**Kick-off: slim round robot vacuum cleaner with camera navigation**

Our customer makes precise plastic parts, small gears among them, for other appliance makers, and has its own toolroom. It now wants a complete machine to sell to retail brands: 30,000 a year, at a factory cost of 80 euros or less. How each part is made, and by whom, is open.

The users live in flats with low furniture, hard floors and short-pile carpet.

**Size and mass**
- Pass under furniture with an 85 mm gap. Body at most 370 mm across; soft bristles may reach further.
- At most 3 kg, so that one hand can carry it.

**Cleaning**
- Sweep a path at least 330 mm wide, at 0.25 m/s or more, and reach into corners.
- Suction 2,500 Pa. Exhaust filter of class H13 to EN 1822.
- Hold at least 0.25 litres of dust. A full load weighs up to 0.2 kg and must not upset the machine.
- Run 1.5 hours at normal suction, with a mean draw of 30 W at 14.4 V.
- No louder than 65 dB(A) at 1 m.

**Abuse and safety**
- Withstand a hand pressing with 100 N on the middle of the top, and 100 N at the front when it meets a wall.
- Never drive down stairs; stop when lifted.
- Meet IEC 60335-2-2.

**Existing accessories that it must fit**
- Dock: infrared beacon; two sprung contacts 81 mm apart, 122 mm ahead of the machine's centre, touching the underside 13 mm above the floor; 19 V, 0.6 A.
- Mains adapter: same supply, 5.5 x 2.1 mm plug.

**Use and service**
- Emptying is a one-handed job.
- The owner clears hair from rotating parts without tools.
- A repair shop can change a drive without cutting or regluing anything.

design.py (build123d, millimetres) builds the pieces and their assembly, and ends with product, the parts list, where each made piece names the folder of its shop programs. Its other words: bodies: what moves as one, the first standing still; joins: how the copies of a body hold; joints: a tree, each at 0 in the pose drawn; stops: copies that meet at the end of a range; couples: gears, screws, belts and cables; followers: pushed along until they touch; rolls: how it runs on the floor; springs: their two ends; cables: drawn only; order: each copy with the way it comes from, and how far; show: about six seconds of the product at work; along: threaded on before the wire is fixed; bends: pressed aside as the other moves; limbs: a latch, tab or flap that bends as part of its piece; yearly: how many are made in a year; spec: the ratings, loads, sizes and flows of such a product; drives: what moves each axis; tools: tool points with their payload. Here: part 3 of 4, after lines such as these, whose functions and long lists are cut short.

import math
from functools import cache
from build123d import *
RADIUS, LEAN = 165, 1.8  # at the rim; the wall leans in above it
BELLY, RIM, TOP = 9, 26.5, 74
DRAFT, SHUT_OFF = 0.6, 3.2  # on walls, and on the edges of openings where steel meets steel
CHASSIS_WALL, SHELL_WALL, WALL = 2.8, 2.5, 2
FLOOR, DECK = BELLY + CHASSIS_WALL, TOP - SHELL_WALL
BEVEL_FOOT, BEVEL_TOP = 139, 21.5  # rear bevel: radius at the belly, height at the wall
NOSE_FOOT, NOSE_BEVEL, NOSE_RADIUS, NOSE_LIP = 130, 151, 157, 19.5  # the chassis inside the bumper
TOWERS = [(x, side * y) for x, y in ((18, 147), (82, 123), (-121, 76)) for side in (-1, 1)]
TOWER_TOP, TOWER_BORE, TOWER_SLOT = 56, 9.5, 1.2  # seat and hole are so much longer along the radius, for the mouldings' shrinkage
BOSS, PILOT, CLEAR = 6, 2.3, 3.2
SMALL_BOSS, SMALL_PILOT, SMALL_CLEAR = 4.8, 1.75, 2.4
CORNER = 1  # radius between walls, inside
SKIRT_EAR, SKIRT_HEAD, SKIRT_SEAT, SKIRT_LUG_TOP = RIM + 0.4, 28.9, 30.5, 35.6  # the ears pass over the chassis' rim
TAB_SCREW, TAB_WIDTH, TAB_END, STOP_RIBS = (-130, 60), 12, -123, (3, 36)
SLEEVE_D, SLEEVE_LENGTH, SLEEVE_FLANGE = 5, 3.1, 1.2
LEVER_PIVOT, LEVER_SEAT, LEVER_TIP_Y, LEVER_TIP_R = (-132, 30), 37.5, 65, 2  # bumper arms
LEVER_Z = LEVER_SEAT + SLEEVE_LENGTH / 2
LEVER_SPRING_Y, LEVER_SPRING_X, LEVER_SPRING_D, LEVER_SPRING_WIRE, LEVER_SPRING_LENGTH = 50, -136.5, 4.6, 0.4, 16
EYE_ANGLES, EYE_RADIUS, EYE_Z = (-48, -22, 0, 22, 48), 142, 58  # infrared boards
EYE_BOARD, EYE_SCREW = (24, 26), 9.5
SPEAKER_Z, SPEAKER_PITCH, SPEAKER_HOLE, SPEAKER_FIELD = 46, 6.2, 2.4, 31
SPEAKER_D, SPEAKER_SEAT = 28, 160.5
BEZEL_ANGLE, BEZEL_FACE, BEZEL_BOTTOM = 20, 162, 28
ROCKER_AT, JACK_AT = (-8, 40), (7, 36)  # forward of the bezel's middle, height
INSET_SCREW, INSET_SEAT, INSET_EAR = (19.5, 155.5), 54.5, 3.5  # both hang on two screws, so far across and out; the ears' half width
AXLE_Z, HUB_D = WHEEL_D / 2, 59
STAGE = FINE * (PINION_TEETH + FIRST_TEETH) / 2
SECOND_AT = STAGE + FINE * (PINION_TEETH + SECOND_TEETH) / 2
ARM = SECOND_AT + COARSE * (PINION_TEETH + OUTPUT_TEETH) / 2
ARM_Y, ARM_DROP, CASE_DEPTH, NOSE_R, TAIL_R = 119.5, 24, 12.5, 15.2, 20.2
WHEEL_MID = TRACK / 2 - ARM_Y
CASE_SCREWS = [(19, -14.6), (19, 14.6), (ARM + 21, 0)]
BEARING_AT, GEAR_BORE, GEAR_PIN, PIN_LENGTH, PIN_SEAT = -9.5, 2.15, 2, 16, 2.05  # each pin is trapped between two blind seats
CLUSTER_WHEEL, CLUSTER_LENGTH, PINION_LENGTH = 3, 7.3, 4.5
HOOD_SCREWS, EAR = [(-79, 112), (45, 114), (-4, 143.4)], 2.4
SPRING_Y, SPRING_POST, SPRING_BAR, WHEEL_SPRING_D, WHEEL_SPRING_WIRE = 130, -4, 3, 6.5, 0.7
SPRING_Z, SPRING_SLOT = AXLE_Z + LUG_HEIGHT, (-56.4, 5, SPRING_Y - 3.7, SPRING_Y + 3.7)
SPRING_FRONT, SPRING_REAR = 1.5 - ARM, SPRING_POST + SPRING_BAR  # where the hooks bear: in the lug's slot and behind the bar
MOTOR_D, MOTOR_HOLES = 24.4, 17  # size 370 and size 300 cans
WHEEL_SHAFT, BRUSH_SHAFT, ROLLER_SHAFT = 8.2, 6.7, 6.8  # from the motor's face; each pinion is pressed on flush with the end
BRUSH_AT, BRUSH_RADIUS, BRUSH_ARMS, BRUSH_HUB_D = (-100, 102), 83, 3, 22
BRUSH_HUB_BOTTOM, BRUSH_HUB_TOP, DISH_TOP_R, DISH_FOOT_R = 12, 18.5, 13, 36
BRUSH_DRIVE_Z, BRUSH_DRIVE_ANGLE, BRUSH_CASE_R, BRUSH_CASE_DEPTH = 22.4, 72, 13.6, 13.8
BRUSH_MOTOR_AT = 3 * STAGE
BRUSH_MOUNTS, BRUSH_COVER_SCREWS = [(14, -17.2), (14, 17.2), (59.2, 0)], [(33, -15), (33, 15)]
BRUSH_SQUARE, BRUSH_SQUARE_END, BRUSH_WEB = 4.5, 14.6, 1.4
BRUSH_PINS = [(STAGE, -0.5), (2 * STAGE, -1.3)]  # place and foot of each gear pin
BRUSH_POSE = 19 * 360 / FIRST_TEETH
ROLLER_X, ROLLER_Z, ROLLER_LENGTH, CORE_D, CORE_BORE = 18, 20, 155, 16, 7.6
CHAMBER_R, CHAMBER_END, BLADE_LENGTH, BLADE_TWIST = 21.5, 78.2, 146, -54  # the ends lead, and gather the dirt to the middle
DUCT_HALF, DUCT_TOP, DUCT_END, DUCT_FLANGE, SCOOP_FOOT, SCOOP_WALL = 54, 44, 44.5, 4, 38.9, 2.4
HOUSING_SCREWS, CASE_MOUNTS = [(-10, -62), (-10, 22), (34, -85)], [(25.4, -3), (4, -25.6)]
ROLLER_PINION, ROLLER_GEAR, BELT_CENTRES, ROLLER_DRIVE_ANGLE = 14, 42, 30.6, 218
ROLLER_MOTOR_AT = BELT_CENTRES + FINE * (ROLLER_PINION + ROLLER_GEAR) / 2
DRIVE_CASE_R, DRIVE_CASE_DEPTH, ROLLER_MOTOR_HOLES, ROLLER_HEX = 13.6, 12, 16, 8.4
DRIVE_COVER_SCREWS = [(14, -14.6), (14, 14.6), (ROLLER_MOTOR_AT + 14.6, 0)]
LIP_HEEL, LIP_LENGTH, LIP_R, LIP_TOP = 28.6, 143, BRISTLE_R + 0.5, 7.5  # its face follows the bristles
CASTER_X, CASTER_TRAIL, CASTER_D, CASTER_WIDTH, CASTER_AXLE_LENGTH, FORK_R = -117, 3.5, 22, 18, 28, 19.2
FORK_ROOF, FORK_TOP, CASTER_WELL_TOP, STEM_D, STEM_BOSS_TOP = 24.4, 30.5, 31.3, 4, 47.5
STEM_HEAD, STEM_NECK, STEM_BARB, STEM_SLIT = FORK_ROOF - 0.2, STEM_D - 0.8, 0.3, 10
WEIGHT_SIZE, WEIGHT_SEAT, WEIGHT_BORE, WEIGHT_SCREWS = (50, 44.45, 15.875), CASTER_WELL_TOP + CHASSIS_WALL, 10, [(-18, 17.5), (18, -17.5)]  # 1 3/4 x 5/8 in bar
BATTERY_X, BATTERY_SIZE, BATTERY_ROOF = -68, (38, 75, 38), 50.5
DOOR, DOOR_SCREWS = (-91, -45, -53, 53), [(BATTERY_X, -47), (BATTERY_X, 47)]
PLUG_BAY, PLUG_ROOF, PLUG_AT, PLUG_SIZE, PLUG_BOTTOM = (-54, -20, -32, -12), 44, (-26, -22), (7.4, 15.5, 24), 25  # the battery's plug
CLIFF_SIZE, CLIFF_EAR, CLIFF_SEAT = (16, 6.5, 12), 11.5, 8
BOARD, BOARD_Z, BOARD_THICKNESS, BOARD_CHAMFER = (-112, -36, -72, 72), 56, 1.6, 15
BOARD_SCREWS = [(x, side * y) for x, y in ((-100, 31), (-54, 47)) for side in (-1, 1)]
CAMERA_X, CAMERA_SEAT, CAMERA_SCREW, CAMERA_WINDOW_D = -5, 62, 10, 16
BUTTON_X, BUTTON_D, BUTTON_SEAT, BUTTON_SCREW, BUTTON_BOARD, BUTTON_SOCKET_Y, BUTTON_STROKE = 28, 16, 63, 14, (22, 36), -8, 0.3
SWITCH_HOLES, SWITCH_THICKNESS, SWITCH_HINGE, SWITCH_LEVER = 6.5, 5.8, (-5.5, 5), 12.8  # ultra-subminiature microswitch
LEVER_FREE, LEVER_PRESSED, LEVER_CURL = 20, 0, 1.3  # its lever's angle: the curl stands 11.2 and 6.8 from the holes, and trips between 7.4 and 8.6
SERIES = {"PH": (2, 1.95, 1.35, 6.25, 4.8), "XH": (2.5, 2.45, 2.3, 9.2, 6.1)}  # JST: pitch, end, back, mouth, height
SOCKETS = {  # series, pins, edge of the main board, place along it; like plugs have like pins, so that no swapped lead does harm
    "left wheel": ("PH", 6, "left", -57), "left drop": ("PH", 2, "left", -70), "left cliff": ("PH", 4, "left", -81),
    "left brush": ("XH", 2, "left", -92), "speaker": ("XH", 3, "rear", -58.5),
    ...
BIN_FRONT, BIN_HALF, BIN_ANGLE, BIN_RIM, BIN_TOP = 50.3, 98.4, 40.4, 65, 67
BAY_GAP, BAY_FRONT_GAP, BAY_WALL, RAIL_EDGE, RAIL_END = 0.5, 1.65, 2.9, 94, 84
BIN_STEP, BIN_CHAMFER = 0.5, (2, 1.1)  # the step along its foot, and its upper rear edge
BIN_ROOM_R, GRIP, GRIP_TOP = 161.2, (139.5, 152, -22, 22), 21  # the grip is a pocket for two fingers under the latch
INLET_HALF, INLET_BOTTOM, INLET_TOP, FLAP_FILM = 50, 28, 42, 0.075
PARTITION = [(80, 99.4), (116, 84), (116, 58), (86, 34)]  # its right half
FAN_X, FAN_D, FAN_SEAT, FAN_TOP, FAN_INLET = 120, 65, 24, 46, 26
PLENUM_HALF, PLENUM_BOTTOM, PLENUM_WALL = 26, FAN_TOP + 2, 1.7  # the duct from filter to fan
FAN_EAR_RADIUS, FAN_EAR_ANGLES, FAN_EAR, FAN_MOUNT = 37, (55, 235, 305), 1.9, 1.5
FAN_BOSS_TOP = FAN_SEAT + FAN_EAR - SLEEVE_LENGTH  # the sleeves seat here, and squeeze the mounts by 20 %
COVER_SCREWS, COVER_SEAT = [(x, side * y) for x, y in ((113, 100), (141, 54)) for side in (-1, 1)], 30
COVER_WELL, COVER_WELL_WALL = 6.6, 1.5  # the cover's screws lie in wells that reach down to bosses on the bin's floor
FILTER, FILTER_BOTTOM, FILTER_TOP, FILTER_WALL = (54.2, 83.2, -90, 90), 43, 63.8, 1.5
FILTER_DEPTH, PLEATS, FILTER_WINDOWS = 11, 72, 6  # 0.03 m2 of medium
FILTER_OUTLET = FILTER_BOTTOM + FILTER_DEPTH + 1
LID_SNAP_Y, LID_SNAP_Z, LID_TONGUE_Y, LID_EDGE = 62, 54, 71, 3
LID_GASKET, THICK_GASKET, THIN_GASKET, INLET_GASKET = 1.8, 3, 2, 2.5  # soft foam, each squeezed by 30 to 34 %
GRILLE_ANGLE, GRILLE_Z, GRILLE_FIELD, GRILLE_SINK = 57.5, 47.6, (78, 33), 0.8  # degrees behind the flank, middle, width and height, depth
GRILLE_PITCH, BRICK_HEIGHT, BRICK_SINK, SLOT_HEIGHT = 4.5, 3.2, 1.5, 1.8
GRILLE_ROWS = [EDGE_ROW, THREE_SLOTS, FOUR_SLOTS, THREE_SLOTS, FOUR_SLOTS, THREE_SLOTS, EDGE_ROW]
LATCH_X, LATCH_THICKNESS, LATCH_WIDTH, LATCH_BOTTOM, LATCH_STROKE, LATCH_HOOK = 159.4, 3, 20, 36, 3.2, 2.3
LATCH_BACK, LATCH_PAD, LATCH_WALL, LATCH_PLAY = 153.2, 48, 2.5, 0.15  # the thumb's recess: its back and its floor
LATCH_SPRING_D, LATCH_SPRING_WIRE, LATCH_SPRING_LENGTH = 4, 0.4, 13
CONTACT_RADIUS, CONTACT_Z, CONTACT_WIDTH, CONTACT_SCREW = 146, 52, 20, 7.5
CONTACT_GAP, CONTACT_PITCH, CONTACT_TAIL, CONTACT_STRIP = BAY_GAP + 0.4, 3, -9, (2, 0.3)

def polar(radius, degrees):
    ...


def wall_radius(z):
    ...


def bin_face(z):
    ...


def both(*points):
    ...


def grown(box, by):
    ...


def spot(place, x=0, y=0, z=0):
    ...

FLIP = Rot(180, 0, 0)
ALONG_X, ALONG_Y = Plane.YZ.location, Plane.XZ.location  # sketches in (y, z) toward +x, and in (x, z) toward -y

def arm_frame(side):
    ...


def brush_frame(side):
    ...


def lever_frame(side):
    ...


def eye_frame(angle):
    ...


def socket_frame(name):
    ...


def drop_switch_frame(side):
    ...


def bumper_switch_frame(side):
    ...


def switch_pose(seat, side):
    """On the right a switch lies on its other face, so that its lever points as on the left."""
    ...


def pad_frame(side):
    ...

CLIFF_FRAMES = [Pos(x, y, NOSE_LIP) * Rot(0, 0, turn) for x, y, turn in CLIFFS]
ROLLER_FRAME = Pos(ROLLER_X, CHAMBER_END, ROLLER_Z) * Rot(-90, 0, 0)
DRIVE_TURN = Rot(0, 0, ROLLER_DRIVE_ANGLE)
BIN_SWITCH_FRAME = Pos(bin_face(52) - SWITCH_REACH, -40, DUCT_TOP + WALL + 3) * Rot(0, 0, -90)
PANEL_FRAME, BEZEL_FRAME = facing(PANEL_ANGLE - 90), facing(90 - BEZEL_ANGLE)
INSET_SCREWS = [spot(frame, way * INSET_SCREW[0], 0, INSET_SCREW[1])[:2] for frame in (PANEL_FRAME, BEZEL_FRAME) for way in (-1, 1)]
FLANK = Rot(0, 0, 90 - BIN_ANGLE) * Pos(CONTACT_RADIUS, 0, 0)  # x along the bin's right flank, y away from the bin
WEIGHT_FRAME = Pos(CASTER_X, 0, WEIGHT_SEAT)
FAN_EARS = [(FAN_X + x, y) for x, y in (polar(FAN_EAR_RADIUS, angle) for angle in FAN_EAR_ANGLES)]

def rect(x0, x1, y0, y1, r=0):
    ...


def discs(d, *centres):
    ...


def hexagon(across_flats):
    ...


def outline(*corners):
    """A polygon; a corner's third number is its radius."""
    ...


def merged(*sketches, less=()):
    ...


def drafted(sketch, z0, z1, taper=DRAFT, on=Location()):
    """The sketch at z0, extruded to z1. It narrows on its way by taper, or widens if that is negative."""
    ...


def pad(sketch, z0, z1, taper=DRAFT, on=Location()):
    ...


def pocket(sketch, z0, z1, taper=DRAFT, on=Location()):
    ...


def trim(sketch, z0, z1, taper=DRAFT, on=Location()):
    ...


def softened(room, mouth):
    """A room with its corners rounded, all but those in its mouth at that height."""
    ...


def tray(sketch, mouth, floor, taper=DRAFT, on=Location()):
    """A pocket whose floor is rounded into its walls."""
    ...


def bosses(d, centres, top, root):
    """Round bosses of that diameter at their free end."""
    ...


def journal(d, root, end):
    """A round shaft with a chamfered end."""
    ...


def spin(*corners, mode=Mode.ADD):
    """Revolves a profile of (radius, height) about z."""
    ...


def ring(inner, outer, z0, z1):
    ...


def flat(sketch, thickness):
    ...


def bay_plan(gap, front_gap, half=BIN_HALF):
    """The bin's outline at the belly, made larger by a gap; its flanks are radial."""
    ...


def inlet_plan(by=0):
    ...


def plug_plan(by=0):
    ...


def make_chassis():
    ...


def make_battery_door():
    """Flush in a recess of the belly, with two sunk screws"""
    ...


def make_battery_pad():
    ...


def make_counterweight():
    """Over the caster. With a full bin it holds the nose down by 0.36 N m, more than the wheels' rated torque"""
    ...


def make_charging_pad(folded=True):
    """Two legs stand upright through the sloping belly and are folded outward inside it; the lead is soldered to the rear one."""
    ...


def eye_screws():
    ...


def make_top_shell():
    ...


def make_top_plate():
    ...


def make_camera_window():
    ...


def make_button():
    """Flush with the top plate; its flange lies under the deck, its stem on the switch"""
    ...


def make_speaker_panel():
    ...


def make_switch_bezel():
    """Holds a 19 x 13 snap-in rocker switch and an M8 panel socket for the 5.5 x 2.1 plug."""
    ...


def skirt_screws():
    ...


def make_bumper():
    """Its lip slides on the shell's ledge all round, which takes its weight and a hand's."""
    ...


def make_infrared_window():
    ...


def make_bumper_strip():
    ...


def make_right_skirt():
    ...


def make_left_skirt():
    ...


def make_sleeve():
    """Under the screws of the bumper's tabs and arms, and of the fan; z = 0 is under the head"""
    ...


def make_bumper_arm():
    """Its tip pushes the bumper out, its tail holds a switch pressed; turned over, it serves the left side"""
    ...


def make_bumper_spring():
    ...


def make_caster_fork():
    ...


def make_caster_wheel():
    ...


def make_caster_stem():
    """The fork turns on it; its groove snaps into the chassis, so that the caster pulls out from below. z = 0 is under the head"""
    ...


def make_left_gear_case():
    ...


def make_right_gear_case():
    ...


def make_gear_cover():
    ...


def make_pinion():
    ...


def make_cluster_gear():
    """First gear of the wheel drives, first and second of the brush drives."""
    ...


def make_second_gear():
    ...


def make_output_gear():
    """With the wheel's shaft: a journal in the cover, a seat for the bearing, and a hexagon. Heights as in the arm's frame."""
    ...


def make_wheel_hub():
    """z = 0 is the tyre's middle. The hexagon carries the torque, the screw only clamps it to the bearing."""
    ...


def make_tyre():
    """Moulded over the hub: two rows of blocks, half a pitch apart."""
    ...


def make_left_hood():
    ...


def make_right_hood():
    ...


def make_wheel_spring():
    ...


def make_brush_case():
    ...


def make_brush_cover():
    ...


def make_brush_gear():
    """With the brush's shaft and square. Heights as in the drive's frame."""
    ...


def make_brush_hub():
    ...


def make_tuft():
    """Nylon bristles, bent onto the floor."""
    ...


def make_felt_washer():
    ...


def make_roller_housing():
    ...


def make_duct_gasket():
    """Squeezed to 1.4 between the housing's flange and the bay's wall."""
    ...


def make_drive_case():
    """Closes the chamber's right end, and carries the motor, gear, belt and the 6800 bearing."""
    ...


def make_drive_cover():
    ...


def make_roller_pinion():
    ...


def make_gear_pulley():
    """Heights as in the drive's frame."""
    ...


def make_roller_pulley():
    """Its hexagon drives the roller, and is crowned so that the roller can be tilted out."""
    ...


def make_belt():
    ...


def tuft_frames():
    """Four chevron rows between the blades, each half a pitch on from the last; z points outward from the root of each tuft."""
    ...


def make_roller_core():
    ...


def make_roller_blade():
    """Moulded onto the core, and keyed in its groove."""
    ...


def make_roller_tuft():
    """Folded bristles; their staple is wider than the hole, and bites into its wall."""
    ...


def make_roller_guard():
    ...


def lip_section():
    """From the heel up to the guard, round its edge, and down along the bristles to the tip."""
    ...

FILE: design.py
@cache
def make_guard_lip():
    """A blade on the floor behind the roller, which sweeps the dirt up it. It is moulded round the guard's edge and through its slots."""
    with BuildPart() as part:
        pad(lip_section(), -LIP_LENGTH / 2, LIP_LENGTH / 2, 0, ALONG_Y)
        add(make_roller_guard(), mode=Mode.SUBTRACT)
    return part.part


# Dust bin
@cache
def tub(inset):
    """The bin, made smaller by inset; the room's rear wall opens upward."""
    z, top = BELLY + inset, BIN_RIM + (inset > 0)
    low, high = (BIN_ROOM_R + WALL - inset, BIN_ROOM_R + 0.45 + WALL - inset) if inset else (RADIUS, wall_radius(top))
    with BuildPart() as body:
        if inset:
            spin((0, z), (BEVEL_FOOT - inset / 4, z), (low, BEVEL_TOP + inset / 2 - 0.3), (high, top), (0, top))
        else:
            spin((0, z), (BEVEL_FOOT, z), (low - BIN_STEP - 0.1, BEVEL_TOP, 1.5), (low - BIN_STEP, RIM - 1), (low, RIM - 0.8), (low, RIM), (high, top), (0, top))
        trim(bay_plan(-inset, -inset), BELLY, top, -DRAFT)
        for side in (-1, 1):  # rebates for the rails
            pocket(rect(0, RAIL_END + 0.5 + inset, side * (RAIL_EDGE - 0.4 - inset), side * 120), 0, FLOOR + 0.03 + inset, 0)
    return body.part


def dust_plan(by):
    """All that lies ahead of the partition's middle, made larger by so much."""
    line = [(40, 116.5), *PARTITION]
    with BuildSketch() as sketch:
        add(outline(*line, *[(x, -y) for x, y in line[::-1]]))
        offset(amount=by, kind=Kind.INTERSECTION)
    return sketch.sketch


def grille_patches(start, end, low, high):
    """On both sides, as seen from behind; start and end are measured along the wall from the grille's middle."""
    inner, outer = (polar(RADIUS, 90 - GRILLE_ANGLE + math.degrees(along / RADIUS))[1] for along in (start, end))
    return merged(rect(inner, outer, low, high), rect(-inner, -outer, low, high))


def grille_rows():
    """Each row of the pattern, with the height of its lower edge."""
    return [(row, GRILLE_Z + (k - len(GRILLE_ROWS) // 2) * GRILLE_PITCH - BRICK_HEIGHT / 2) for k, row in enumerate(GRILLE_ROWS)]


def grille_bricks(row):
    """Each brick of a row: from, to, and whether a slot goes through."""
    return [(*span, through) for start, end, through in row for span in ([(-end, -start), (start, end)] if start else [(-end, end)])]


@cache
def grille_slots():
    """They run straight back, so that one slide cores them all."""
    with BuildPart() as cores:
        for row, low in grille_rows():
            for start, end, through in grille_bricks(row):
                if through:
                    mouth = polar(RADIUS, 90 - GRILLE_ANGLE + math.degrees(start / RADIUS))[0]
                    pad(grille_patches(start + 0.5, end - 0.5, low + 0.65, low + 0.65 + SLOT_HEIGHT), mouth, mouth - 20, DRAFT, ALONG_X)
        pocket(discs(2 * BIN_ROOM_R - 1), 0, TOP, 0)
    return cores.part


def grille_hollows(spans, low, high, depth, bevel):
    """Hollows in the bin's wall, whose upper and lower edges are bevelled."""
    with BuildPart() as hollows:
        spin((RADIUS + 1, low), (wall_radius(low) - depth + bevel, low), (wall_radius(low) - depth, low + bevel),
            (wall_radius(high) - depth, high - bevel), (wall_radius(high) - depth + bevel, high), (RADIUS + 1, high))
        trim(merged(*[grille_patches(start, end, RIM, TOP) for start, end, *_ in spans]), 100, 170, 0, ALONG_X)
    return hollows.part


def grilles():
    """What the exhaust's relief takes from the bin's wall: a shallow field, staggered bricks, and the slots in them."""
    width, height = GRILLE_FIELD
    field = grille_hollows([(-width / 2, width / 2)], GRILLE_Z - height / 2, GRILLE_Z + height / 2, GRILLE_SINK, GRILLE_SINK + 0.1)
    return [field, *[grille_hollows(grille_bricks(row), low, low + BRICK_HEIGHT, BRICK_SINK, 0.6) for row, low in grille_rows()], grille_slots()]


def bin_inlet():
    return drafted(inlet_plan(), 20, BIN_FRONT + WALL + 0.4, 0, ALONG_X)


def bin_grip(wall):
    return drafted(rect(*grown(GRIP, wall), 4 + wall), GRIP_TOP + wall, 0, -DRAFT)


def latch_slot():
    x, y = LATCH_THICKNESS / 2 + LATCH_PLAY, LATCH_WIDTH / 2 + 0.25
    return LATCH_X - x, LATCH_X + x, -y, y


@cache
def bin_rooms():
    """The dust room and the exhaust room, on either side of the partition, with their corners rounded."""
    with BuildPart() as rooms:
        add(tub(WALL))
        pocket(merged(dust_plan(0.75), less=[dust_plan(-0.75)]), BIN_RIM + 1, BELLY, -DRAFT)
        add(bin_grip(WALL), mode=Mode.SUBTRACT)
    return softened(rooms.part, BIN_RIM + 1)

@cache
def make_bin():
    front, rear = BIN_FRONT + 1, PARTITION[-1][0]
    latch, sill = latch_slot(), LATCH_PAD - LATCH_WALL - LATCH_STROKE - 0.2
    with BuildPart() as inside:
        bosses(SMALL_BOSS, COVER_SCREWS, COVER_SEAT, BELLY)
        bosses(BOSS + 1.6, FAN_EARS, FAN_BOSS_TOP, BELLY)
        # Ribs that carry and guide the filter frame
        pad(merged(*[rect(x0, x0 + 7.5, y - 0.6, y + 0.6) for x0, y in both((front, INLET_HALF + 8), (rear - 7.5, 28))]), FILTER_BOTTOM, BELLY, -DRAFT)
        guides = [rect(front, x, y - 0.6, y + 0.6) for x, y in both((front + 9, FILTER[3] + 0.9), (FILTER[0], INLET_HALF + 12))]
        pad(merged(*guides), FILTER_TOP - 6, BELLY, -DRAFT)
        # Guide of the latch, and the cheeks of its recess
        pad(rect(latch[0] - 1.8, RADIUS, latch[2] - 1, latch[3] + 1), sill, BELLY, -DRAFT)
        pad(merged(*[rect(LATCH_BACK, RADIUS, side * (latch[3] + 0.5), side * (latch[3] + 1.6)) for side in (-1, 1)]), BIN_RIM, BELLY, -DRAFT)
        add(tub(WALL / 2), mode=Mode.INTERSECT)
    with BuildPart() as part:
        add(tub(0))
        add(bin_rooms(), mode=Mode.SUBTRACT)
        add(inside.part)
        add([*softened(bin_grip(0)[0], 0), *bin_inlet()], mode=Mode.SUBTRACT)
        for cut in grilles():
            add(cut, mode=Mode.SUBTRACT)
        pocket(discs(SMALL_PILOT, *COVER_SCREWS), COVER_SEAT, COVER_SEAT - 11.5)
        pocket(discs(PILOT, *FAN_EARS), FAN_BOSS_TOP, FAN_BOSS_TOP - 9.3)
        pocket(rect(*latch), LATCH_BOTTOM - LATCH_STROKE, sill, -DRAFT)
        pocket(merged(*[rect(latch[0] + 0.1, latch[1] - 0.1, side * 4, side * (latch[3] - 0.1)) for side in (-1, 1)]), LATCH_BOTTOM - LATCH_STROKE, LATCH_BOTTOM - LATCH_SPRING_LENGTH)
        pocket(discs(LATCH_SPRING_D + 0.9, (LATCH_X, 0)), sill, LATCH_BOTTOM - LATCH_SPRING_LENGTH)
        # The dust room's rim is the seat of the lid's gasket; two lugs take the lid's latches
        pocket(dust_plan(LID_EDGE), BIN_RIM, FILTER_TOP, 0)
        face, z = bin_face(LID_SNAP_Z), LID_SNAP_Z
        for y in (-LID_SNAP_Y, LID_SNAP_Y):
            pad(outline((face + 0.3, z), (face - 0.9, z), (face - 0.9, z + 0.6), (face + 0.3, z + 3.6)), y - 3, y + 3, 0, ALONG_Y)
        # Notches: the thumb's recess, the duct to the fan, contacts
        pocket(rect(LATCH_X, RADIUS + 1, latch[2] - 0.5, latch[3] + 0.5), BIN_RIM, sill)
        pocket(rect(rear - 2, rear + 2, -PLENUM_HALF - PLENUM_WALL - 0.2, PLENUM_HALF + PLENUM_WALL + 0.2), PLENUM_BOTTOM - 0.2, BIN_RIM, -DRAFT)
        pocket(rect(-CONTACT_WIDTH / 2 - 0.4, CONTACT_WIDTH / 2 + 0.4, -4, 1), BIN_RIM, CONTACT_Z - 0.2, DRAFT, FLANK)
    return part.part


def bin_top_plan():
    with BuildSketch() as sketch:
        add(bay_plan(0.55, 0.55))
        Circle(wall_radius(BIN_RIM) - 0.1, mode=Mode.INTERSECT)
    return sketch.sketch


def plenum_plan(by):
    return merged(discs(2 * (PLENUM_HALF + by), (FAN_X, 0)), rect(PARTITION[-1][0] - 2, FAN_X, -PLENUM_HALF - by, PLENUM_HALF + by))


def plenum_room():
    with BuildPart() as room:
        pad(rect(-PLENUM_HALF, PLENUM_HALF, PLENUM_BOTTOM + 1.4, FILTER_TOP - 1.4), PARTITION[-1][0] - 2, FAN_X + PLENUM_HALF, DRAFT, ALONG_X)
        trim(plenum_plan(0), PLENUM_BOTTOM, FILTER_TOP, 0)
    return room.part


def cover_wells(wall):
    return drafted(discs(COVER_WELL + 2 * wall, *COVER_SCREWS), COVER_SEAT + COVER_WELL_WALL - wall, BIN_TOP, -DRAFT)


@cache
def make_fan_cover():
    """Closes the exhaust room. Its duct lies in the partition's notch and leads the filtered air to the fan."""
    contact = spot(FLANK, 0, -CONTACT_SCREW)
    with BuildPart() as part:
        pad(plenum_plan(PLENUM_WALL), PLENUM_BOTTOM, BIN_RIM, -DRAFT)
        pocket(dust_plan(-0.75), BIN_RIM, BELLY)
        pad(bin_top_plan(), BIN_RIM, BIN_TOP, 2)
        pocket(dust_plan(LID_EDGE), FILTER_TOP, BIN_TOP, -2)
        tray(plenum_plan(0.1), BIN_TOP, FILTER_TOP, 2)
        add(softened(plenum_room(), BIN_TOP), mode=Mode.SUBTRACT)
        pocket(discs(FAN_INLET + 2, (FAN_X, 0)), PLENUM_BOTTOM, PLENUM_BOTTOM + 3, 0)
        add(cover_wells(COVER_WELL_WALL))
        fillet([edge for edge in part.edges().filter_by_position(Axis.Z, BIN_RIM, BIN_RIM) if edge.is_interior], CORNER)
        add(cover_wells(0), mode=Mode.SUBTRACT)
        pocket(discs(SMALL_CLEAR + 0.2, *COVER_SCREWS), COVER_SEAT, COVER_SEAT + COVER_WELL_WALL, 0)
        pocket(rect(-CONTACT_WIDTH / 2, CONTACT_WIDTH / 2, -0.2, 2), BIN_RIM, BIN_TOP, 0, FLANK)
        bosses(SMALL_BOSS, [contact], CONTACT_Z + 6, BIN_RIM)
        pocket(discs(SMALL_PILOT, contact), CONTACT_Z + 6, BIN_RIM + 0.8)
        pocket(rect(*latch_slot()), BIN_RIM, BIN_TOP, 0)
        (across, down), edge = BIN_CHAMFER, wall_radius(BIN_RIM)
        spin((edge - 2 * across, BIN_TOP + down), (edge, BIN_TOP - down), (edge, BIN_TOP + down), mode=Mode.SUBTRACT)
    return part.part


def lid_plan(outside, behind):
    """The dust room, made larger at the bin's walls and at the partition."""
    with BuildSketch() as sketch:
        add(bay_plan(outside, outside))
        add(dust_plan(behind), mode=Mode.INTERSECT)
    return sketch.sketch


def lid_notches():
    """Over the lid's barbs, outside the bin's wall."""
    face, low = bin_face(LID_SNAP_Z), LID_SNAP_Z - 0.1
    with BuildPart() as notches:
        pad(merged(*[rect(face - 3, face - 0.1, y - 3.1, y + 3.1) for y in (-LID_SNAP_Y, LID_SNAP_Y)]), low, BIN_TOP + 1, -SHUT_OFF)
        trim(rect(face - 1.2, 100, -100, 100), low, BIN_TOP + 1, -DRAFT)
    return notches.part


@cache
def make_bin_lid():
    """Two tongues lie under the fan cover; two latches outside the front wall are lifted off their lugs by a fingertip."""
    face, z, rear, half = bin_face(LID_SNAP_Z), LID_SNAP_Z - 0.1, PARTITION[1][0], FILTER[3] - 2.5
    latches = (-LID_SNAP_Y, LID_SNAP_Y)
    with BuildPart() as part:
        pad(merged(lid_plan(0.55, LID_EDGE - 0.2), *[rect(face - 2.6, BIN_FRONT, y - 7.2, y + 7.2) for y in latches]), BIN_RIM, BIN_TOP, 2)
        pad(merged(*[rect(face - 2.4, face - 1.2, y - 7, y + 7) for y in latches]), z - 3.5, BIN_RIM, -DRAFT)
        for y in latches:
            pad(outline((face - 1.4, z), (face - 0.15, z), (face - 0.15, z - 0.6), (face - 1.4, z - 2.8)), y - 3, y + 3, 0, ALONG_Y)
        add(lid_notches(), mode=Mode.SUBTRACT)
        pad(merged(*[rect(rear + 1.1, rear + LID_EDGE + 3, y - 7, y + 7) for y in (-LID_TONGUE_Y, LID_TONGUE_Y)]), FILTER_TOP, BIN_RIM, 0)
        # Ribs keep it flat on its gasket; the first locates it in the filter frame
        across = [rect(x, x + 1.1, -half, half) for x in (FILTER[0] + 2, FILTER[0] + 11)]
        pad(merged(*across, *[rect(FILTER[1] + 5, rear - 5, y - 0.55, y + 0.55) for y in (-LID_TONGUE_Y, LID_TONGUE_Y)]), BIN_RIM - 5, BIN_RIM, -DRAFT)
    return part.part


@cache
def make_lid_gasket():
    """Seals the dust room's rim, the filter frame's rim and the top of the duct."""
    x0, x1, y0, y1 = FILTER
    rim = merged(lid_plan(0.45, 0.9), less=[lid_plan(-3, -2.6)])
    return flat(merged(rim, rect(x0 - 2, x1 + 2, y0 - 2, y1 + 2), less=[rect(x0 + 1.5, x1 - 2, y0 + 1.5, y1 - 1.5)]), LID_GASKET)


def filter_rim():
    x0, x1, y0, y1 = FILTER
    return merged(rect(x0 - 2, x1, y0 - 2, y1 + 2, 2), less=[rect(*grown(FILTER, -FILTER_WALL), 1)])


@cache
def make_filter_frame():
    x0, x1, y0, y1 = FILTER
    pitch = (y1 - y0 - 6) / FILTER_WINDOWS
    with BuildPart() as part:
        pad(rect(*FILTER, 2), FILTER_TOP, FILTER_BOTTOM)
        pad(filter_rim(), FILTER_TOP - FILTER_WALL, FILTER_TOP, 0)
        pocket(rect(*grown(FILTER, -FILTER_WALL), 1), FILTER_TOP, FILTER_BOTTOM + FILTER_WALL)
        pocket(merged(*[rect(x0 + 3.5, x1 - 3.5, y0 + 4 + k * pitch, y0 + 2 + (k + 1) * pitch, 2) for k in range(FILTER_WINDOWS)]), FILTER_BOTTOM, FILTER_TOP, 0)
        pocket(rect(x1 - 3, x1 + 1, -PLENUM_HALF, PLENUM_HALF), FILTER_TOP, FILTER_OUTLET)
    return part.part


def make_outlet_gasket():
    """On the filter frame's back; it covers the joint between the partition and the duct."""
    half = PLENUM_HALF + 6
    return flat(merged(rect(-half, half, FILTER_BOTTOM + 0.3, FILTER_TOP), less=[rect(-PLENUM_HALF, PLENUM_HALF, PLENUM_BOTTOM + 1.4, TOP)]), THICK_GASKET)


def make_filter_mesh():
    return flat(rect(*grown(FILTER, -FILTER_WALL - 0.4), 1), 0.3)


@cache
def make_hepa_filter():
    x0, x1, y0, y1 = grown(FILTER, -FILTER_WALL - 1.2)
    pitch, fold = (y1 - y0 - 2.6) / (2 * PLEATS), 2
    zigzag = [(y0 + 1.3 + k * pitch, 0.1 + (FILTER_DEPTH - fold - 0.2) * (k % 2)) for k in range(2 * PLEATS + 1)]
    with BuildPart() as part:
        pad(merged(rect(x0, x1, y0, y1), less=[rect(x0 + 0.8, x1 - 0.8, y0 + 1.5, y1 - 1.5)]), 0, FILTER_DEPTH, 0)
        pad(outline(*zigzag, *[(y, z + fold) for y, z in zigzag[::-1]]), x0 + 0.5, x1 - 0.5, 0, ALONG_X)
    return part.part


def make_hepa_seal():
    """The filter's foam rim, squeezed from 1.5 to 1.05 by the frame."""
    card = grown(FILTER, -FILTER_WALL - 1.2)
    return flat(merged(rect(*grown(card, 1.5), 1.5), less=[rect(*card)]), FILTER_DEPTH - 1)


def make_inlet_gasket():
    return flat(merged(inlet_plan(5), less=[inlet_plan(0.5)]), INLET_GASKET)


def make_inlet_flap():
    """Film, stuck to the wall along its upper edge; 7 litres of air a second lift it by 37 degrees."""
    return flat(rect(-INLET_HALF - 3, INLET_HALF + 3, INLET_BOTTOM - 2, INLET_TOP + 7, 2), FLAP_FILM)


def make_fan_gasket():
    return flat(merged(discs(FAN_INLET + 16), less=[discs(FAN_INLET + 2)]), THICK_GASKET)


def make_fan_mount():
    return flat(merged(discs(11.4), less=[discs(SLEEVE_D + 0.2)]), FAN_MOUNT)


@cache
def make_bin_latch():
    """The thumb goes into its recess, presses the pad down and pulls on its lip; the hook leaves the shell's rim, and a ramp of 45 degrees leads it back in."""
    front, rear, hook, half = LATCH_X - LATCH_THICKNESS / 2, LATCH_X + LATCH_THICKNESS / 2, BIN_TOP + LATCH_HOOK, LATCH_WIDTH / 2
    out, under, back, roof = wall_radius(LATCH_PAD) - 0.5, LATCH_PAD - LATCH_WALL, LATCH_BACK + LATCH_WALL, BIN_RIM - LATCH_WALL
    side = outline((front, LATCH_BOTTOM), (rear, LATCH_BOTTOM), (rear, under), (out, under), (out, LATCH_PAD + 1.5), (out - 1.4, LATCH_PAD + 1.5), (out - 2, LATCH_PAD),
        (back, LATCH_PAD, 1.5), (back, roof, 1.5), (rear, roof), (rear, hook), (rear - 0.3, hook), (front, BIN_TOP - 0.4), (front, BIN_RIM),
        (LATCH_BACK, BIN_RIM, 1.5), (LATCH_BACK, under, 1.5), (front, under))
    with BuildPart() as part:
        for way in (-1, 1):
            pad(side, 0, way * half, DRAFT, ALONG_Y)
        pad(discs(2.8, (LATCH_X, 0)), LATCH_BOTTOM + 0.5, LATCH_BOTTOM - 3, 4)
    return part.part


def make_latch_spring():
    return ring(LATCH_SPRING_D - 2 * LATCH_SPRING_WIRE, LATCH_SPRING_D, 0, LATCH_SPRING_LENGTH)


# Boards
def main_board_corners():
    x0, x1, y0, y1 = BOARD
    return [(x1, y0), (x1, y1), (x0 + BOARD_CHAMFER, y1), (x0, y1 - BOARD_CHAMFER), (x0, y0 + BOARD_CHAMFER), (x0 + BOARD_CHAMFER, y0)]


def make_main_board():
    return flat(merged(outline(*main_board_corners()), less=[discs(CLEAR, *BOARD_SCREWS)]), BOARD_THICKNESS)


def small_board(size, screw):
    return flat(merged(rect(-size[0] / 2, size[0] / 2, -size[1] / 2, size[1] / 2), less=[discs(SMALL_CLEAR, *both((0, screw)))]), BOARD_THICKNESS)


def make_infrared_board():
    return small_board(EYE_BOARD, EYE_SCREW)


def make_button_board():
    return small_board(BUTTON_BOARD, BUTTON_SCREW)


# Bought parts
@cache
def tapping_screw(d, length):
    with BuildPart() as part:
        spin((0, -length), (0.1 * d, -length), (d / 2, 0.8 * d - length), (d / 2, 0), (0.95 * d, 0), (0.95 * d, 0.48 * d), (0.63 * d, 0.83 * d), (0, 0.83 * d))
        pocket(merged(rect(-0.45 * d, 0.45 * d, -0.1 * d, 0.1 * d), rect(-0.1 * d, 0.1 * d, -0.45 * d, 0.45 * d)), 0.83 * d, 0.35 * d, 0)
    return part.part


@cache
def pan_screw(d, length, head, height):
    with BuildPart() as part:
        spin((0, -length), (0.38 * d, -length), (d / 2, 0.12 * d - length), (d / 2, 0), (head / 2, 0), (head / 2, 0.45 * height), (0.3 * head, height), (0, height))
    return part.part


@cache
def dowel(d, length):
    with BuildPart() as part:
        Cylinder(d / 2, length, align=(Align.CENTER, Align.CENTER, Align.MIN))
        chamfer(part.edges().filter_by(GeomType.CIRCLE), 0.2)
    return part.part


def bearing(bore, outside, width):
    """Inner and outer ring."""
    split = bore + 0.32 * (outside - bore)
    return ring(bore, split, 0, width), ring(split + 0.1, outside, 0, width)


def motor_can(d, length, boss, shaft, holes, thread, encoder=False):
    """The face is at z = 0, the shaft points to +z."""
    with BuildPart() as part:
        spin((0, 0), (d / 2, 0, 0.8), (d / 2, -length), (0, -length))
        pad(discs(boss), 0, 1.6, 0)
        pocket(discs(thread, *both((0, holes / 2))), 0, -3.5, 0)
        if encoder:  # Hall board and its socket
            pad(discs(d - 1), -length, -length - 1.6, 0)
            pad(rect(-11, -7, -4.5, 4.5), -length - 1.6, -length - 6, 0)
        else:
            pad(merged(*[rect(-1, 1, y - 0.25, y + 0.25) for y in (-d / 3, d / 3)]), -length, -length - 2, 0)
        pocket(discs(shaft + 0.06), 2, -length - 1.6 if encoder else 1 - length, 0)
    return part.part


def motor_shaft(d, length, reach, encoder=False):
    with BuildPart() as part:
        journal(d, -length - 4.6 if encoder else 1.1 - length, reach)
        if encoder:  # magnet disc
            pad(discs(12), -length - 2.2, -length - 4.6, 0)
    return part.part


def make_fan_housing():
    """z = 0 is the underside of its ears."""
    height, r = FAN_TOP - FAN_SEAT, FAN_D / 2
    with BuildPart() as part:
        spin((0, -10), (16, -10, 2), (16, 0), (r, 0, 2), (r, height, 2), (0, height))
        pad(rect(-27, -5, 0, r + 1), 0, height, 0)
        for angle in FAN_EAR_ANGLES:
            pad(merged(rect(r - 6, FAN_EAR_RADIUS + 5, -5, 5, 4.9), less=[discs(SLEEVE_D + 0.3, (FAN_EAR_RADIUS, 0))]), 0, FAN_EAR, 0, Rot(0, 0, angle))
        pocket(merged(discs(FAN_D - 3), rect(-25.5, -6.5, 0, r + 2)), 1.5, height - 1.5, 0)
        pocket(discs(FAN_INLET), height - 2, height, 0)
        pocket(discs(3.06), -8, 2, 0)
    return part.part


def make_impeller():
    with BuildPart() as part:
        pad(discs(3), -7.9, 8, 0)
        spin((0, 8), (29, 8), (29, 9), (7, 9), (2, 14), (0, 14))
        with PolarLocations(0, 9):
            pad(outline((12, 0), (21, 8), (24.5, 15), (23.6, 15.3), (20.2, 8.6), (11.5, 0.8)), 9, 17, 0)
        pad(merged(discs(58), less=[discs(FAN_INLET)]), 17, 18, 0)
    return part.part


def make_battery():
    """Four 18650 cells, two by two, with their protection board in a shrink sleeve."""
    x, y, z = BATTERY_SIZE
    with BuildPart() as part:
        pad(rect(-x / 2, x / 2, 0, z, 9), -y / 2, y / 2, 0, ALONG_Y)
    return part.part


def make_microswitch():
    """The origin lies between its holes; its terminals are common, open and closed."""
    with BuildPart() as part:
        pad(merged(rect(-6.4, 6.4, -1.5, 5), less=[discs(2.15, (-SWITCH_HOLES / 2, 0), (SWITCH_HOLES / 2, 0))]), 0, SWITCH_THICKNESS, 0)
        pocket(discs(1.26, SWITCH_HINGE), 1.1, SWITCH_THICKNESS - 1.1, 0)
        pad(merged(*[rect(x - 0.2, x + 0.2, -5, -1.5) for x in (-5, 0, 5)]), 2.2, 3.6, 0)
    return part.part


def make_switch_lever():
    """From its knuckle to its curled tip."""
    with BuildPart() as part:
        curl = Pos(SWITCH_LEVER, 0.5) * merged(discs(2 * LEVER_CURL), less=[discs(2 * LEVER_CURL - 0.6), rect(-2, 2, -2, -0.25)])
        pad(merged(discs(1.2), rect(0, SWITCH_LEVER - LEVER_CURL + 0.2, 0.25, 0.55), curl), 1.2, SWITCH_THICKNESS - 1.2, 0)
    return part.part


def make_battery_plug():
    """A panel socket with the pack's plug in it; its flange and two barbs hold the roof of its bay."""
    y, half, z = PLUG_AT[1], PLUG_SIZE[1] / 2, PLUG_ROOF + CHASSIS_WALL + 0.05
    with BuildPart() as part:
        pad(plug_plan(), PLUG_BOTTOM, PLUG_BOTTOM + PLUG_SIZE[2], 0)
        pad(plug_plan(1), PLUG_ROOF - 1.2, PLUG_ROOF, 0)
        pad(outline((y - half - 0.6, z), (y + half + 0.6, z), (y + half, z + 2), (y - half, z + 2)), PLUG_AT[0] - 2, PLUG_AT[0] + 2, 0, ALONG_X)
    return part.part


def make_cliff_sensor():
    length, width, height = CLIFF_SIZE
    with BuildPart() as part:
        pad(rect(-length / 2, length / 2, -width / 2, width / 2), 0, height, 0)
        pad(merged(rect(0, CLIFF_EAR + 3, -3, 3, 2.9), less=[discs(SMALL_CLEAR, (CLIFF_EAR, 0))]), CLIFF_SEAT, CLIFF_SEAT + 1.6, 0)
        pocket(discs(4, (-4, 0), (4, 0)), 0, 1.5, 0)
    return part.part


def make_camera():
    """z = 0 is the face of its board that bears on the bosses."""
    with BuildPart() as part:
        pad(merged(rect(-9, 9, -CAMERA_SCREW - 3, CAMERA_SCREW + 3, 2), less=[discs(SMALL_CLEAR, *both((0, CAMERA_SCREW)))]), -1.2, 0, 0)
        pad(rect(-6, 6, -6, 6), 0, 4, 0)
        spin((0, 4), (5, 4), (5, TOP - CAMERA_SEAT - 1.5), (3, TOP - CAMERA_SEAT - 0.5), (0, TOP - CAMERA_SEAT - 0.3))
    return part.part


def make_speaker():
    with BuildPart() as part:
        spin((0, -1), (11, -1), (12.5, 0), (SPEAKER_D / 2, 0), (SPEAKER_D / 2, -2.4), (9, -3.4), (8, -6), (0, -6))
    return part.part


def make_rocker_switch():
    with BuildPart() as part:
        pad(rect(-10.5, 10.5, -7.5, 7.5), 0, 2, 0)
        pad(rect(-9.5, 9.5, -6.35, 6.35), -11, 0, 0)
        pad(merged(rect(-3.9, -3.1, -2.4, 2.4), rect(3.1, 3.9, -2.4, 2.4)), -17.1, -11, 0)
        pad(outline((-8.3, 2), (8.3, 2), (8.3, 5.1), (0, 3.2), (-8.3, 2.6)), -5, 5, 0, ALONG_Y)
    return part.part


def make_jack():
    with BuildPart() as part:
        spin((0, -13), (3.25, -13), (3.25, -8), (4, -8), (4, 0), (5, 0), (5, 2), (2.85, 2), (2.85, -7), (1, -7), (1, 1), (0, 1))
    return part.part


def make_jack_nut():
    return flat(merged(hexagon(13), less=[discs(8)]), 4)


def make_tact_switch():
    with BuildPart() as part:
        pad(rect(-3, 3, -3, 3), 0, 3.6, 0)
        pocket(discs(3.6), 3.6, 2, 0)
    return part.part


def make_tact_plunger():
    return flat(discs(3.5), 3 - BUTTON_STROKE)


def contact_heights():
    return [(k + 0.5) * CONTACT_PITCH for k in range(4)]


def contact_strip(face, line):
    """Its solder tail goes back through the block, the rest follows the line."""
    (_, root), half, t = line[0], CONTACT_STRIP[0] / 2, CONTACT_STRIP[1]
    with BuildPart() as part:
        pad(outline((CONTACT_TAIL, root), *line, *[(x, y + t) for x, y in line[::-1]], (CONTACT_TAIL, root + t)), -half, half, 0)
        pad(rect(CONTACT_TAIL, CONTACT_TAIL + t, root, face + 4), -half, half, 0)
    return part.part


@cache
def make_contact_leaf():
    return contact_strip(CONTACT_GAP, [(CONTACT_TAIL + 1, CONTACT_GAP + 1.7), (5, -0.2), (5.8, -0.2), (7.8, CONTACT_GAP + 0.8)])


@cache
def make_contact_pad():
    return contact_strip(0, [(-CONTACT_TAIL, 0)])


def contact_block(top, face, strip):
    """Carries four strips; z = 0 is its underside, y = 0 the bin's flank."""
    half = CONTACT_WIDTH / 2
    with BuildPart() as part:
        pad(merged(rect(-3, 3, face, CONTACT_SCREW + 3), less=[discs(SMALL_CLEAR, (0, CONTACT_SCREW))]), 0, 6, 0)
        pad(rect(-half, half, face, face + 2.6), 0, top - CONTACT_Z, 0)
        with Locations(*[(0, 0, z) for z in contact_heights()]):
            add(strip, mode=Mode.SUBTRACT)
            if face:
                pocket(rect(CONTACT_TAIL + 1, -CONTACT_TAIL - 0.4, face, face + 2), -CONTACT_STRIP[0] / 2 - 0.15, CONTACT_STRIP[0] / 2 + 0.15, 0)
    return part.part


@cache
def socket(series, pins):
    """A side-entry header with its keyed plug in; the mouth faces +y."""
    pitch, end, back, mouth, height = SERIES[series]
    half = (pins - 1) * pitch / 2 + end
    with BuildPart() as part:
        pad(rect(-half, half, -back, mouth), 0, height, 0)
        pad(rect(0.5 - half, half - 0.5, mouth, mouth + 2), 0.4, height - 0.4, 0)
        pocket(rect(-0.6, 0.6, mouth - 3, mouth), height, height - 0.5, 0)
    return part.part


# Where the copies stand
SIDES = (-1, 1)
NAMES = {-1: "left", 1: "right"}
AT_AXLE = Pos(ARM, 0, 0)
CASTER = Pos(CASTER_X, 0, 0)
CASTER_AXLE = Pos(CASTER_X + CASTER_TRAIL, 0, CASTER_D / 2) * ALONG_Y
DRIVE_FRAME = ROLLER_FRAME * DRIVE_TURN
ROLLER = Pos(0, -CHAMBER_END, 0) * DRIVE_FRAME * Rot(0, 0, 60)
CAP_FRAME = Pos(ROLLER_X, -CHAMBER_END, ROLLER_Z) * Rot(-90, 0, 0)
FRONT_WALL = Pos(BIN_FRONT, 0, BELLY) * Rot(0, -DRAFT, 0) * Pos(0, 0, -BELLY) * ALONG_X
DUCT_FACE = Pos(DUCT_END, 0, ROLLER_Z) * Rot(0, DRAFT, 0) * Pos(0, 0, -ROLLER_Z) * ALONG_X
FAN = Pos(FAN_X, 0, FAN_SEAT)
BUTTON_BOARD_FRAME = Pos(BUTTON_X, 0, BUTTON_SEAT - BOARD_THICKNESS)
BIN_CONTACTS = FLANK * Rot(0, 0, 180) * Pos(0, 0, CONTACT_Z)
ROCKER_FRAME = BEZEL_FRAME * Pos(*ROCKER_AT, BEZEL_FACE) * Rot(0, 0, 90)
JACK_FRAME = BEZEL_FRAME * Pos(*JACK_AT, BEZEL_FACE)
SWITCH_FRAMES = [*map(drop_switch_frame, SIDES), *map(bumper_switch_frame, SIDES), BIN_SWITCH_FRAME]
SWITCHES = {  # pose, the lever's angle as drawn, and what presses it
    **{f"{NAMES[side]} drop": (switch_pose(drop_switch_frame(side), side), LEVER_FREE, f"{NAMES[side].title()} gear case-1") for side in SIDES},
    **{f"{NAMES[side]} bumper": (switch_pose(bumper_switch_frame(side), side), LEVER_PRESSED, f"Bumper arm-{n}") for n, side in enumerate(SIDES, 1)},
    "bin": (BIN_SWITCH_FRAME, LEVER_PRESSED, "Bin-1"),
}
PLUGS = sorted({(series, pins) for series, pins, _, _ in SOCKETS.values()})
COVER_FACE, BRUSH_COVER_FACE = CASE_DEPTH + WALL, BRUSH_CASE_DEPTH + WALL


def brush_pose(side):
    return brush_frame(side) * Rot(0, 0, side * BRUSH_POSE)


def brush_place(side):
    return Pos(0, 0, -BRUSH_DRIVE_Z) * brush_pose(side)


def plugs(series, pins):
    return [socket_frame(name) * socket(series, pins) for name, kind in SOCKETS.items() if kind[:2] == (series, pins)]


if __name__ == "__main__":
    large, long, small, slim = tapping_screw(2.9, 9.5), tapping_screw(2.9, 13), tapping_screw(2.2, 6.5), tapping_screw(2, 10)
    arms, brushes = [arm_frame(side) for side in SIDES], [brush_frame(side) for side in SIDES]
    wheel_bearing, pulley_bearing, cap_bearing = bearing(8, 16, 5), bearing(10, 19, 5), bearing(4, 9, 4)
    microswitch, lever, leaf, sleeve = make_microswitch(), make_switch_lever(), make_contact_leaf(), make_sleeve()
    assembly = Compound(children=[
        Location() * make_chassis(),  # Chassis-1
        Location() * make_top_shell(),  # Top shell-1
        *[Pos(x, y, TOWER_TOP - CHASSIS_WALL) * FLIP * large for x, y in TOWERS],  # Shell screw
        Pos(0, 0, TOP) * make_top_plate(),  # Top plate-1
        Pos(CAMERA_X, 0, TOP) * make_camera_window(),  # Camera window-1
        Pos(CAMERA_X, 0, CAMERA_SEAT) * make_camera(),  # Camera-1
        *[Pos(x, y, CAMERA_SEAT - 1.2) * FLIP * small for x, y in both((CAMERA_X, CAMERA_SCREW))],  # Camera screw
        Pos(BUTTON_X, 0, 0) * make_button(),  # Button-1
        BUTTON_BOARD_FRAME * make_button_board(),  # Button board-1
        Pos(BUTTON_X, 0, BUTTON_SEAT) * make_tact_switch(),  # Tact switch-1
        Pos(BUTTON_X, 0, BUTTON_SEAT + 2 + BUTTON_STROKE) * make_tact_plunger(),  # Tact plunger-1
        *[BUTTON_BOARD_FRAME * Pos(0, way * BUTTON_SCREW) * FLIP * small for way in SIDES],  # Button board screw
        *[eye_frame(angle) * make_infrared_board() for angle in EYE_ANGLES],  # Infrared board
        *[Pos(x, y, EYE_Z - BOARD_THICKNESS) * FLIP * small for x, y, _ in eye_screws()],  # Infrared board screw
        Location() * make_speaker_panel(),  # Speaker panel-1
        PANEL_FRAME * Pos(0, SPEAKER_Z, SPEAKER_SEAT) * make_speaker(),  # Speaker-1
        Location() * make_switch_bezel(),  # Switch bezel-1
        *[Pos(x, y, INSET_SEAT - WALL) * FLIP * small for x, y in INSET_SCREWS],  # Inset screw
        ROCKER_FRAME * make_rocker_switch(),  # Rocker switch-1
        JACK_FRAME * make_jack(),  # Charging socket-1
        JACK_FRAME * Pos(0, 0, -6.6) * Rot(0, 0, 30) * make_jack_nut(),  # Socket nut-1
        FLANK * Pos(0, 0, CONTACT_Z) * contact_block(DECK - 0.2, CONTACT_GAP, leaf),  # Spring contacts-1
        *[FLANK * Pos(0, 0, CONTACT_Z + z) * leaf for z in contact_heights()],  # Contact leaf
        FLANK * Pos(0, CONTACT_SCREW, CONTACT_Z) * FLIP * tapping_screw(2.2, 11),  # Contact screw-1
        # Bumper
        Location() * make_bumper(),  # Bumper-1
        Location() * make_infrared_window(),  # Infrared window-1
        Location() * make_bumper_strip(),  # Bumper strip-1
        Location() * make_left_skirt(),  # Left skirt-1
        Location() * make_right_skirt(),  # Right skirt-1
        *[Pos(x, y, SKIRT_HEAD) * FLIP * small for x, y in skirt_screws()],  # Skirt screw
        *[Pos(x, y, NOSE_LIP - SLEEVE_LENGTH - SLEEVE_FLANGE) * FLIP * sleeve for x, y in both(TAB_SCREW)],  # Sleeve
        *[Pos(x, y, LEVER_SEAT + SLEEVE_LENGTH + SLEEVE_FLANGE) * sleeve for x, y in both(LEVER_PIVOT)],  # Sleeve
        *[Pos(x, y, NOSE_LIP - SLEEVE_LENGTH - SLEEVE_FLANGE) * FLIP * long for x, y in both(TAB_SCREW)],  # Sleeve screw
        *[Pos(x, y, LEVER_SEAT + SLEEVE_LENGTH + SLEEVE_FLANGE) * long for x, y in both(LEVER_PIVOT)],  # Sleeve screw
        *[lever_frame(side) * make_bumper_arm() for side in SIDES],  # Bumper arm
        *[Pos(LEVER_SPRING_X, side * LEVER_SPRING_Y, LEVER_Z) * ALONG_X * make_bumper_spring() for side in SIDES],  # Bumper spring
        *[pose * microswitch for pose, _, _ in SWITCHES.values()],  # Microswitch
        *[pose * Pos(*SWITCH_HINGE) * Rot(0, 0, angle) * lever for pose, angle, _ in SWITCHES.values()],  # Switch lever
        *[frame * Pos(SWITCH_HOLES / 2, 0, SWITCH_THICKNESS) * slim for frame in SWITCH_FRAMES],  # Switch screw
        # Caster, counterweight, pads, cliff sensors, battery and main board
        CASTER * make_caster_fork(),  # Caster fork-1
        CASTER_AXLE * make_caster_wheel(),  # Caster wheel-1
        CASTER_AXLE * Pos(0, 0, -CASTER_AXLE_LENGTH / 2) * dowel(2.5, CASTER_AXLE_LENGTH),  # Caster axle-1
        CASTER * Pos(0, 0, STEM_HEAD) * make_caster_stem(),  # Caster stem-1
        CASTER * Pos(0, 0, FORK_TOP) * ring(4.3, 9, 0, 0.8),  # Caster washer-1
        WEIGHT_FRAME * make_counterweight(),  # Counterweight-1
        *[WEIGHT_FRAME * Pos(x, y, WEIGHT_SIZE[2]) * tapping_screw(2.9, 25) for x, y in WEIGHT_SCREWS],  # Weight screw
        *[pad_frame(side) * make_charging_pad() for side in SIDES],  # Charging pad
        *[frame * make_cliff_sensor() for frame in CLIFF_FRAMES],  # Cliff sensor
        *[frame * Pos(CLIFF_EAR, 0, CLIFF_SEAT + 1.6) * small for frame in CLIFF_FRAMES],  # Cliff sensor screw
        Pos(BATTERY_X, 0, BELLY + WALL) * make_battery(),  # Battery-1
        Location() * make_battery_plug(),  # Battery plug-1
        Pos(BATTERY_X, 0, BATTERY_ROOF - 2) * make_battery_pad(),  # Battery pad-1
        Location() * make_battery_door(),  # Battery door-1
        *[Pos(x, y, BELLY + 2.6) * FLIP * large for x, y in DOOR_SCREWS],  # Door screw
        Pos(0, 0, BOARD_Z) * make_main_board(),  # Main board-1
        *[Pos(x, y, BOARD_Z + BOARD_THICKNESS) * large for x, y in BOARD_SCREWS],  # Board screw
        *plugs("PH", 2),  # Plug PH2
        *plugs("PH", 3),  # Plug PH3
        *plugs("PH", 4),  # Plug PH4
        *plugs("PH", 5),  # Plug PH5
        *plugs("PH", 6),  # Plug PH6
        *plugs("XH", 2),  # Plug XH2

        *plugs("XH", 3),  # Plug XH3
        *plugs("XH", 4),  # Plug XH4
        *plugs("XH", 5),  # Plug XH5
        *plugs("XH", 6),  # Plug XH6
        # Wheel drives, left and right
        arms[0] * make_left_gear_case(),  # Left gear case-1
        arms[1] * make_right_gear_case(),  # Right gear case-1
        *[arm * make_gear_cover() for arm in arms],  # Gear cover
        *[arm * Pos(x, y, COVER_FACE) * small for arm in arms for x, y in CASE_SCREWS],  # Gear cover screw
        *[arm * motor_can(MOTOR_D, 30.8, 6.4, 2, MOTOR_HOLES, 3, encoder=True) for arm in arms],  # Wheel motor
        *[arm * motor_shaft(2, 30.8, WHEEL_SHAFT, encoder=True) for arm in arms],  # Wheel rotor
        *[arm * Pos(0, way * MOTOR_HOLES / 2, WALL) * pan_screw(3, 5, 5.6, 2.4) for arm in arms for way in SIDES],  # Wheel motor screw
        *[arm * Pos(0, 0, WHEEL_SHAFT - PINION_LENGTH) * make_pinion() for arm in arms],  # Pinion
        *[arm * Pos(STAGE, 0, 4.7) * make_cluster_gear() for arm in arms],  # Cluster gear
        *[arm * Pos(SECOND_AT, 0, WALL + 0.4) * make_second_gear() for arm in arms],  # Second gear
        *[arm * Pos(x, 0, -0.8) * dowel(GEAR_PIN, PIN_LENGTH) for arm in arms for x in (STAGE, SECOND_AT)],  # Wheel gear pin
        *[arm * AT_AXLE * make_output_gear() for arm in arms],  # Output gear
        *[arm * Pos(ARM, 0, BEARING_AT) * wheel_bearing[0] for arm in arms],  # Wheel bearing inner
        *[arm * Pos(ARM, 0, BEARING_AT) * wheel_bearing[1] for arm in arms],  # Wheel bearing outer
        *[arm * Pos(ARM, 0, WHEEL_MID) * make_wheel_hub() for arm in arms],  # Wheel hub
        *[arm * Pos(ARM, 0, WHEEL_MID) * make_tyre() for arm in arms],  # Tyre
        *[arm * Pos(ARM, 0, WHEEL_MID - 4.7 - WALL) * FLIP * large for arm in arms],  # Wheel screw
        Location() * make_left_hood(),  # Left hood-1
        Location() * make_right_hood(),  # Right hood-1
        *[Pos(x, side * y, AXLE_Z + EAR) * large for side in SIDES for x, y in HOOD_SCREWS],  # Hood screw
        *[Pos(SPRING_FRONT, side * SPRING_Y, SPRING_Z) * ALONG_X * make_wheel_spring() for side in SIDES],  # Wheel spring
        # Side brushes, left and right
        *[drive * make_brush_case() for drive in brushes],  # Brush case
        *[drive * make_brush_cover() for drive in brushes],  # Brush cover
        *[drive * Pos(x, y, BRUSH_COVER_FACE) * small for drive in brushes for x, y in BRUSH_COVER_SCREWS],  # Brush cover screw
        *[drive * Pos(x, y, BRUSH_CASE_DEPTH) * large for drive in brushes for x, y in BRUSH_MOUNTS],  # Brush drive screw
        *[drive * Pos(BRUSH_MOTOR_AT, 0, BRUSH_COVER_FACE) * FLIP * motor_can(MOTOR_D, 12.5, 6.4, 2, MOTOR_HOLES, 2) for drive in brushes],  # Brush motor
        *[drive * Pos(BRUSH_MOTOR_AT, 0, BRUSH_COVER_FACE) * FLIP * motor_shaft(2, 12.5, BRUSH_SHAFT) for drive in brushes],  # Brush rotor
        *[drive * Pos(BRUSH_MOTOR_AT, way * MOTOR_HOLES / 2, BRUSH_CASE_DEPTH) * FLIP * pan_screw(2, 4, 4, 1.6) for drive in brushes for way in SIDES],  # Brush motor screw
        *[drive * Pos(BRUSH_MOTOR_AT, 0, BRUSH_COVER_FACE - BRUSH_SHAFT) * make_pinion() for drive in brushes],  # Pinion
        *[drive * Pos(x, 0, z) * FLIP * make_cluster_gear() for drive in brushes for x, z in ((2 * STAGE, 13.4), (STAGE, 9.7))],  # Cluster gear
        *[drive * Pos(x, 0, foot) * dowel(GEAR_PIN, PIN_LENGTH) for drive in brushes for x, foot in BRUSH_PINS],  # Brush gear pin
        *[brush_pose(side) * make_brush_gear() for side in SIDES],  # Brush gear
        *[brush_place(side) * Pos(0, 0, BRUSH_HUB_TOP) * make_felt_washer() for side in SIDES],  # Felt washer
        *[brush_place(side) * make_brush_hub() for side in SIDES],  # Brush hub
        *[brush_place(side) * Rot(0, 0, k * 360 / BRUSH_ARMS) * make_tuft() for side in SIDES for k in range(BRUSH_ARMS)],  # Tuft
        *[brush_place(side) * Pos(0, 0, BRUSH_SQUARE_END - BRUSH_WEB) * FLIP * small for side in SIDES],  # Brush screw
        # Roller
        Location() * make_roller_housing(),  # Roller housing-1
        DUCT_FACE * make_duct_gasket(),  # Duct gasket-1
        *[Pos(x, y, ROLLER_Z + EAR) * large for x, y in HOUSING_SCREWS],  # Housing screw
        ROLLER_FRAME * make_drive_case(),  # Drive case-1
        *[ROLLER_FRAME * Pos(x, y, WALL) * small for x, y in CASE_MOUNTS],  # Drive case screw
        DRIVE_FRAME * make_drive_cover(),  # Drive cover-1
        *[DRIVE_FRAME * Pos(x, y, DRIVE_CASE_DEPTH + 1.8) * small for x, y in DRIVE_COVER_SCREWS],  # Drive cover screw
        DRIVE_FRAME * Pos(ROLLER_MOTOR_AT, 0, 0) * motor_can(27.7, 38, 8, 2.3, ROLLER_MOTOR_HOLES, 2.5),  # Roller motor-1
        DRIVE_FRAME * Pos(ROLLER_MOTOR_AT, 0, 0) * motor_shaft(2.3, 38, ROLLER_SHAFT),  # Roller rotor-1
        *[DRIVE_FRAME * Pos(ROLLER_MOTOR_AT, way * ROLLER_MOTOR_HOLES / 2, WALL) * pan_screw(2.5, 5, 5, 2.1) for way in SIDES],  # Roller motor screw
        DRIVE_FRAME * Pos(ROLLER_MOTOR_AT, 0, ROLLER_SHAFT - PINION_LENGTH) * make_roller_pinion(),  # Roller pinion-1
        DRIVE_FRAME * Pos(BELT_CENTRES, 0, 0) * make_gear_pulley(),  # Gear pulley-1
        DRIVE_FRAME * Pos(BELT_CENTRES, 0, 0.9) * dowel(GEAR_PIN, 14),  # Pulley pin-1
        DRIVE_FRAME * make_roller_pulley(),  # Roller pulley-1
        DRIVE_FRAME * Pos(0, 0, 7.4) * make_belt(),  # Belt-1
        DRIVE_FRAME * Pos(0, 0, 1) * pulley_bearing[0],  # Pulley bearing inner-1
        DRIVE_FRAME * Pos(0, 0, 1) * pulley_bearing[1],  # Pulley bearing outer-1
        ROLLER * make_roller_core(),  # Roller core-1
        *[ROLLER * Rot(0, 0, angle) * make_roller_blade() for angle in (0, 180)],  # Roller blade
        *[ROLLER * frame * make_roller_tuft() for frame in tuft_frames()],  # Roller tuft
        ROLLER * Pos(0, 0, 2 - ROLLER_LENGTH / 2) * cap_bearing[0],  # Cap bearing inner-1
        ROLLER * Pos(0, 0, 2 - ROLLER_LENGTH / 2) * cap_bearing[1],  # Cap bearing outer-1
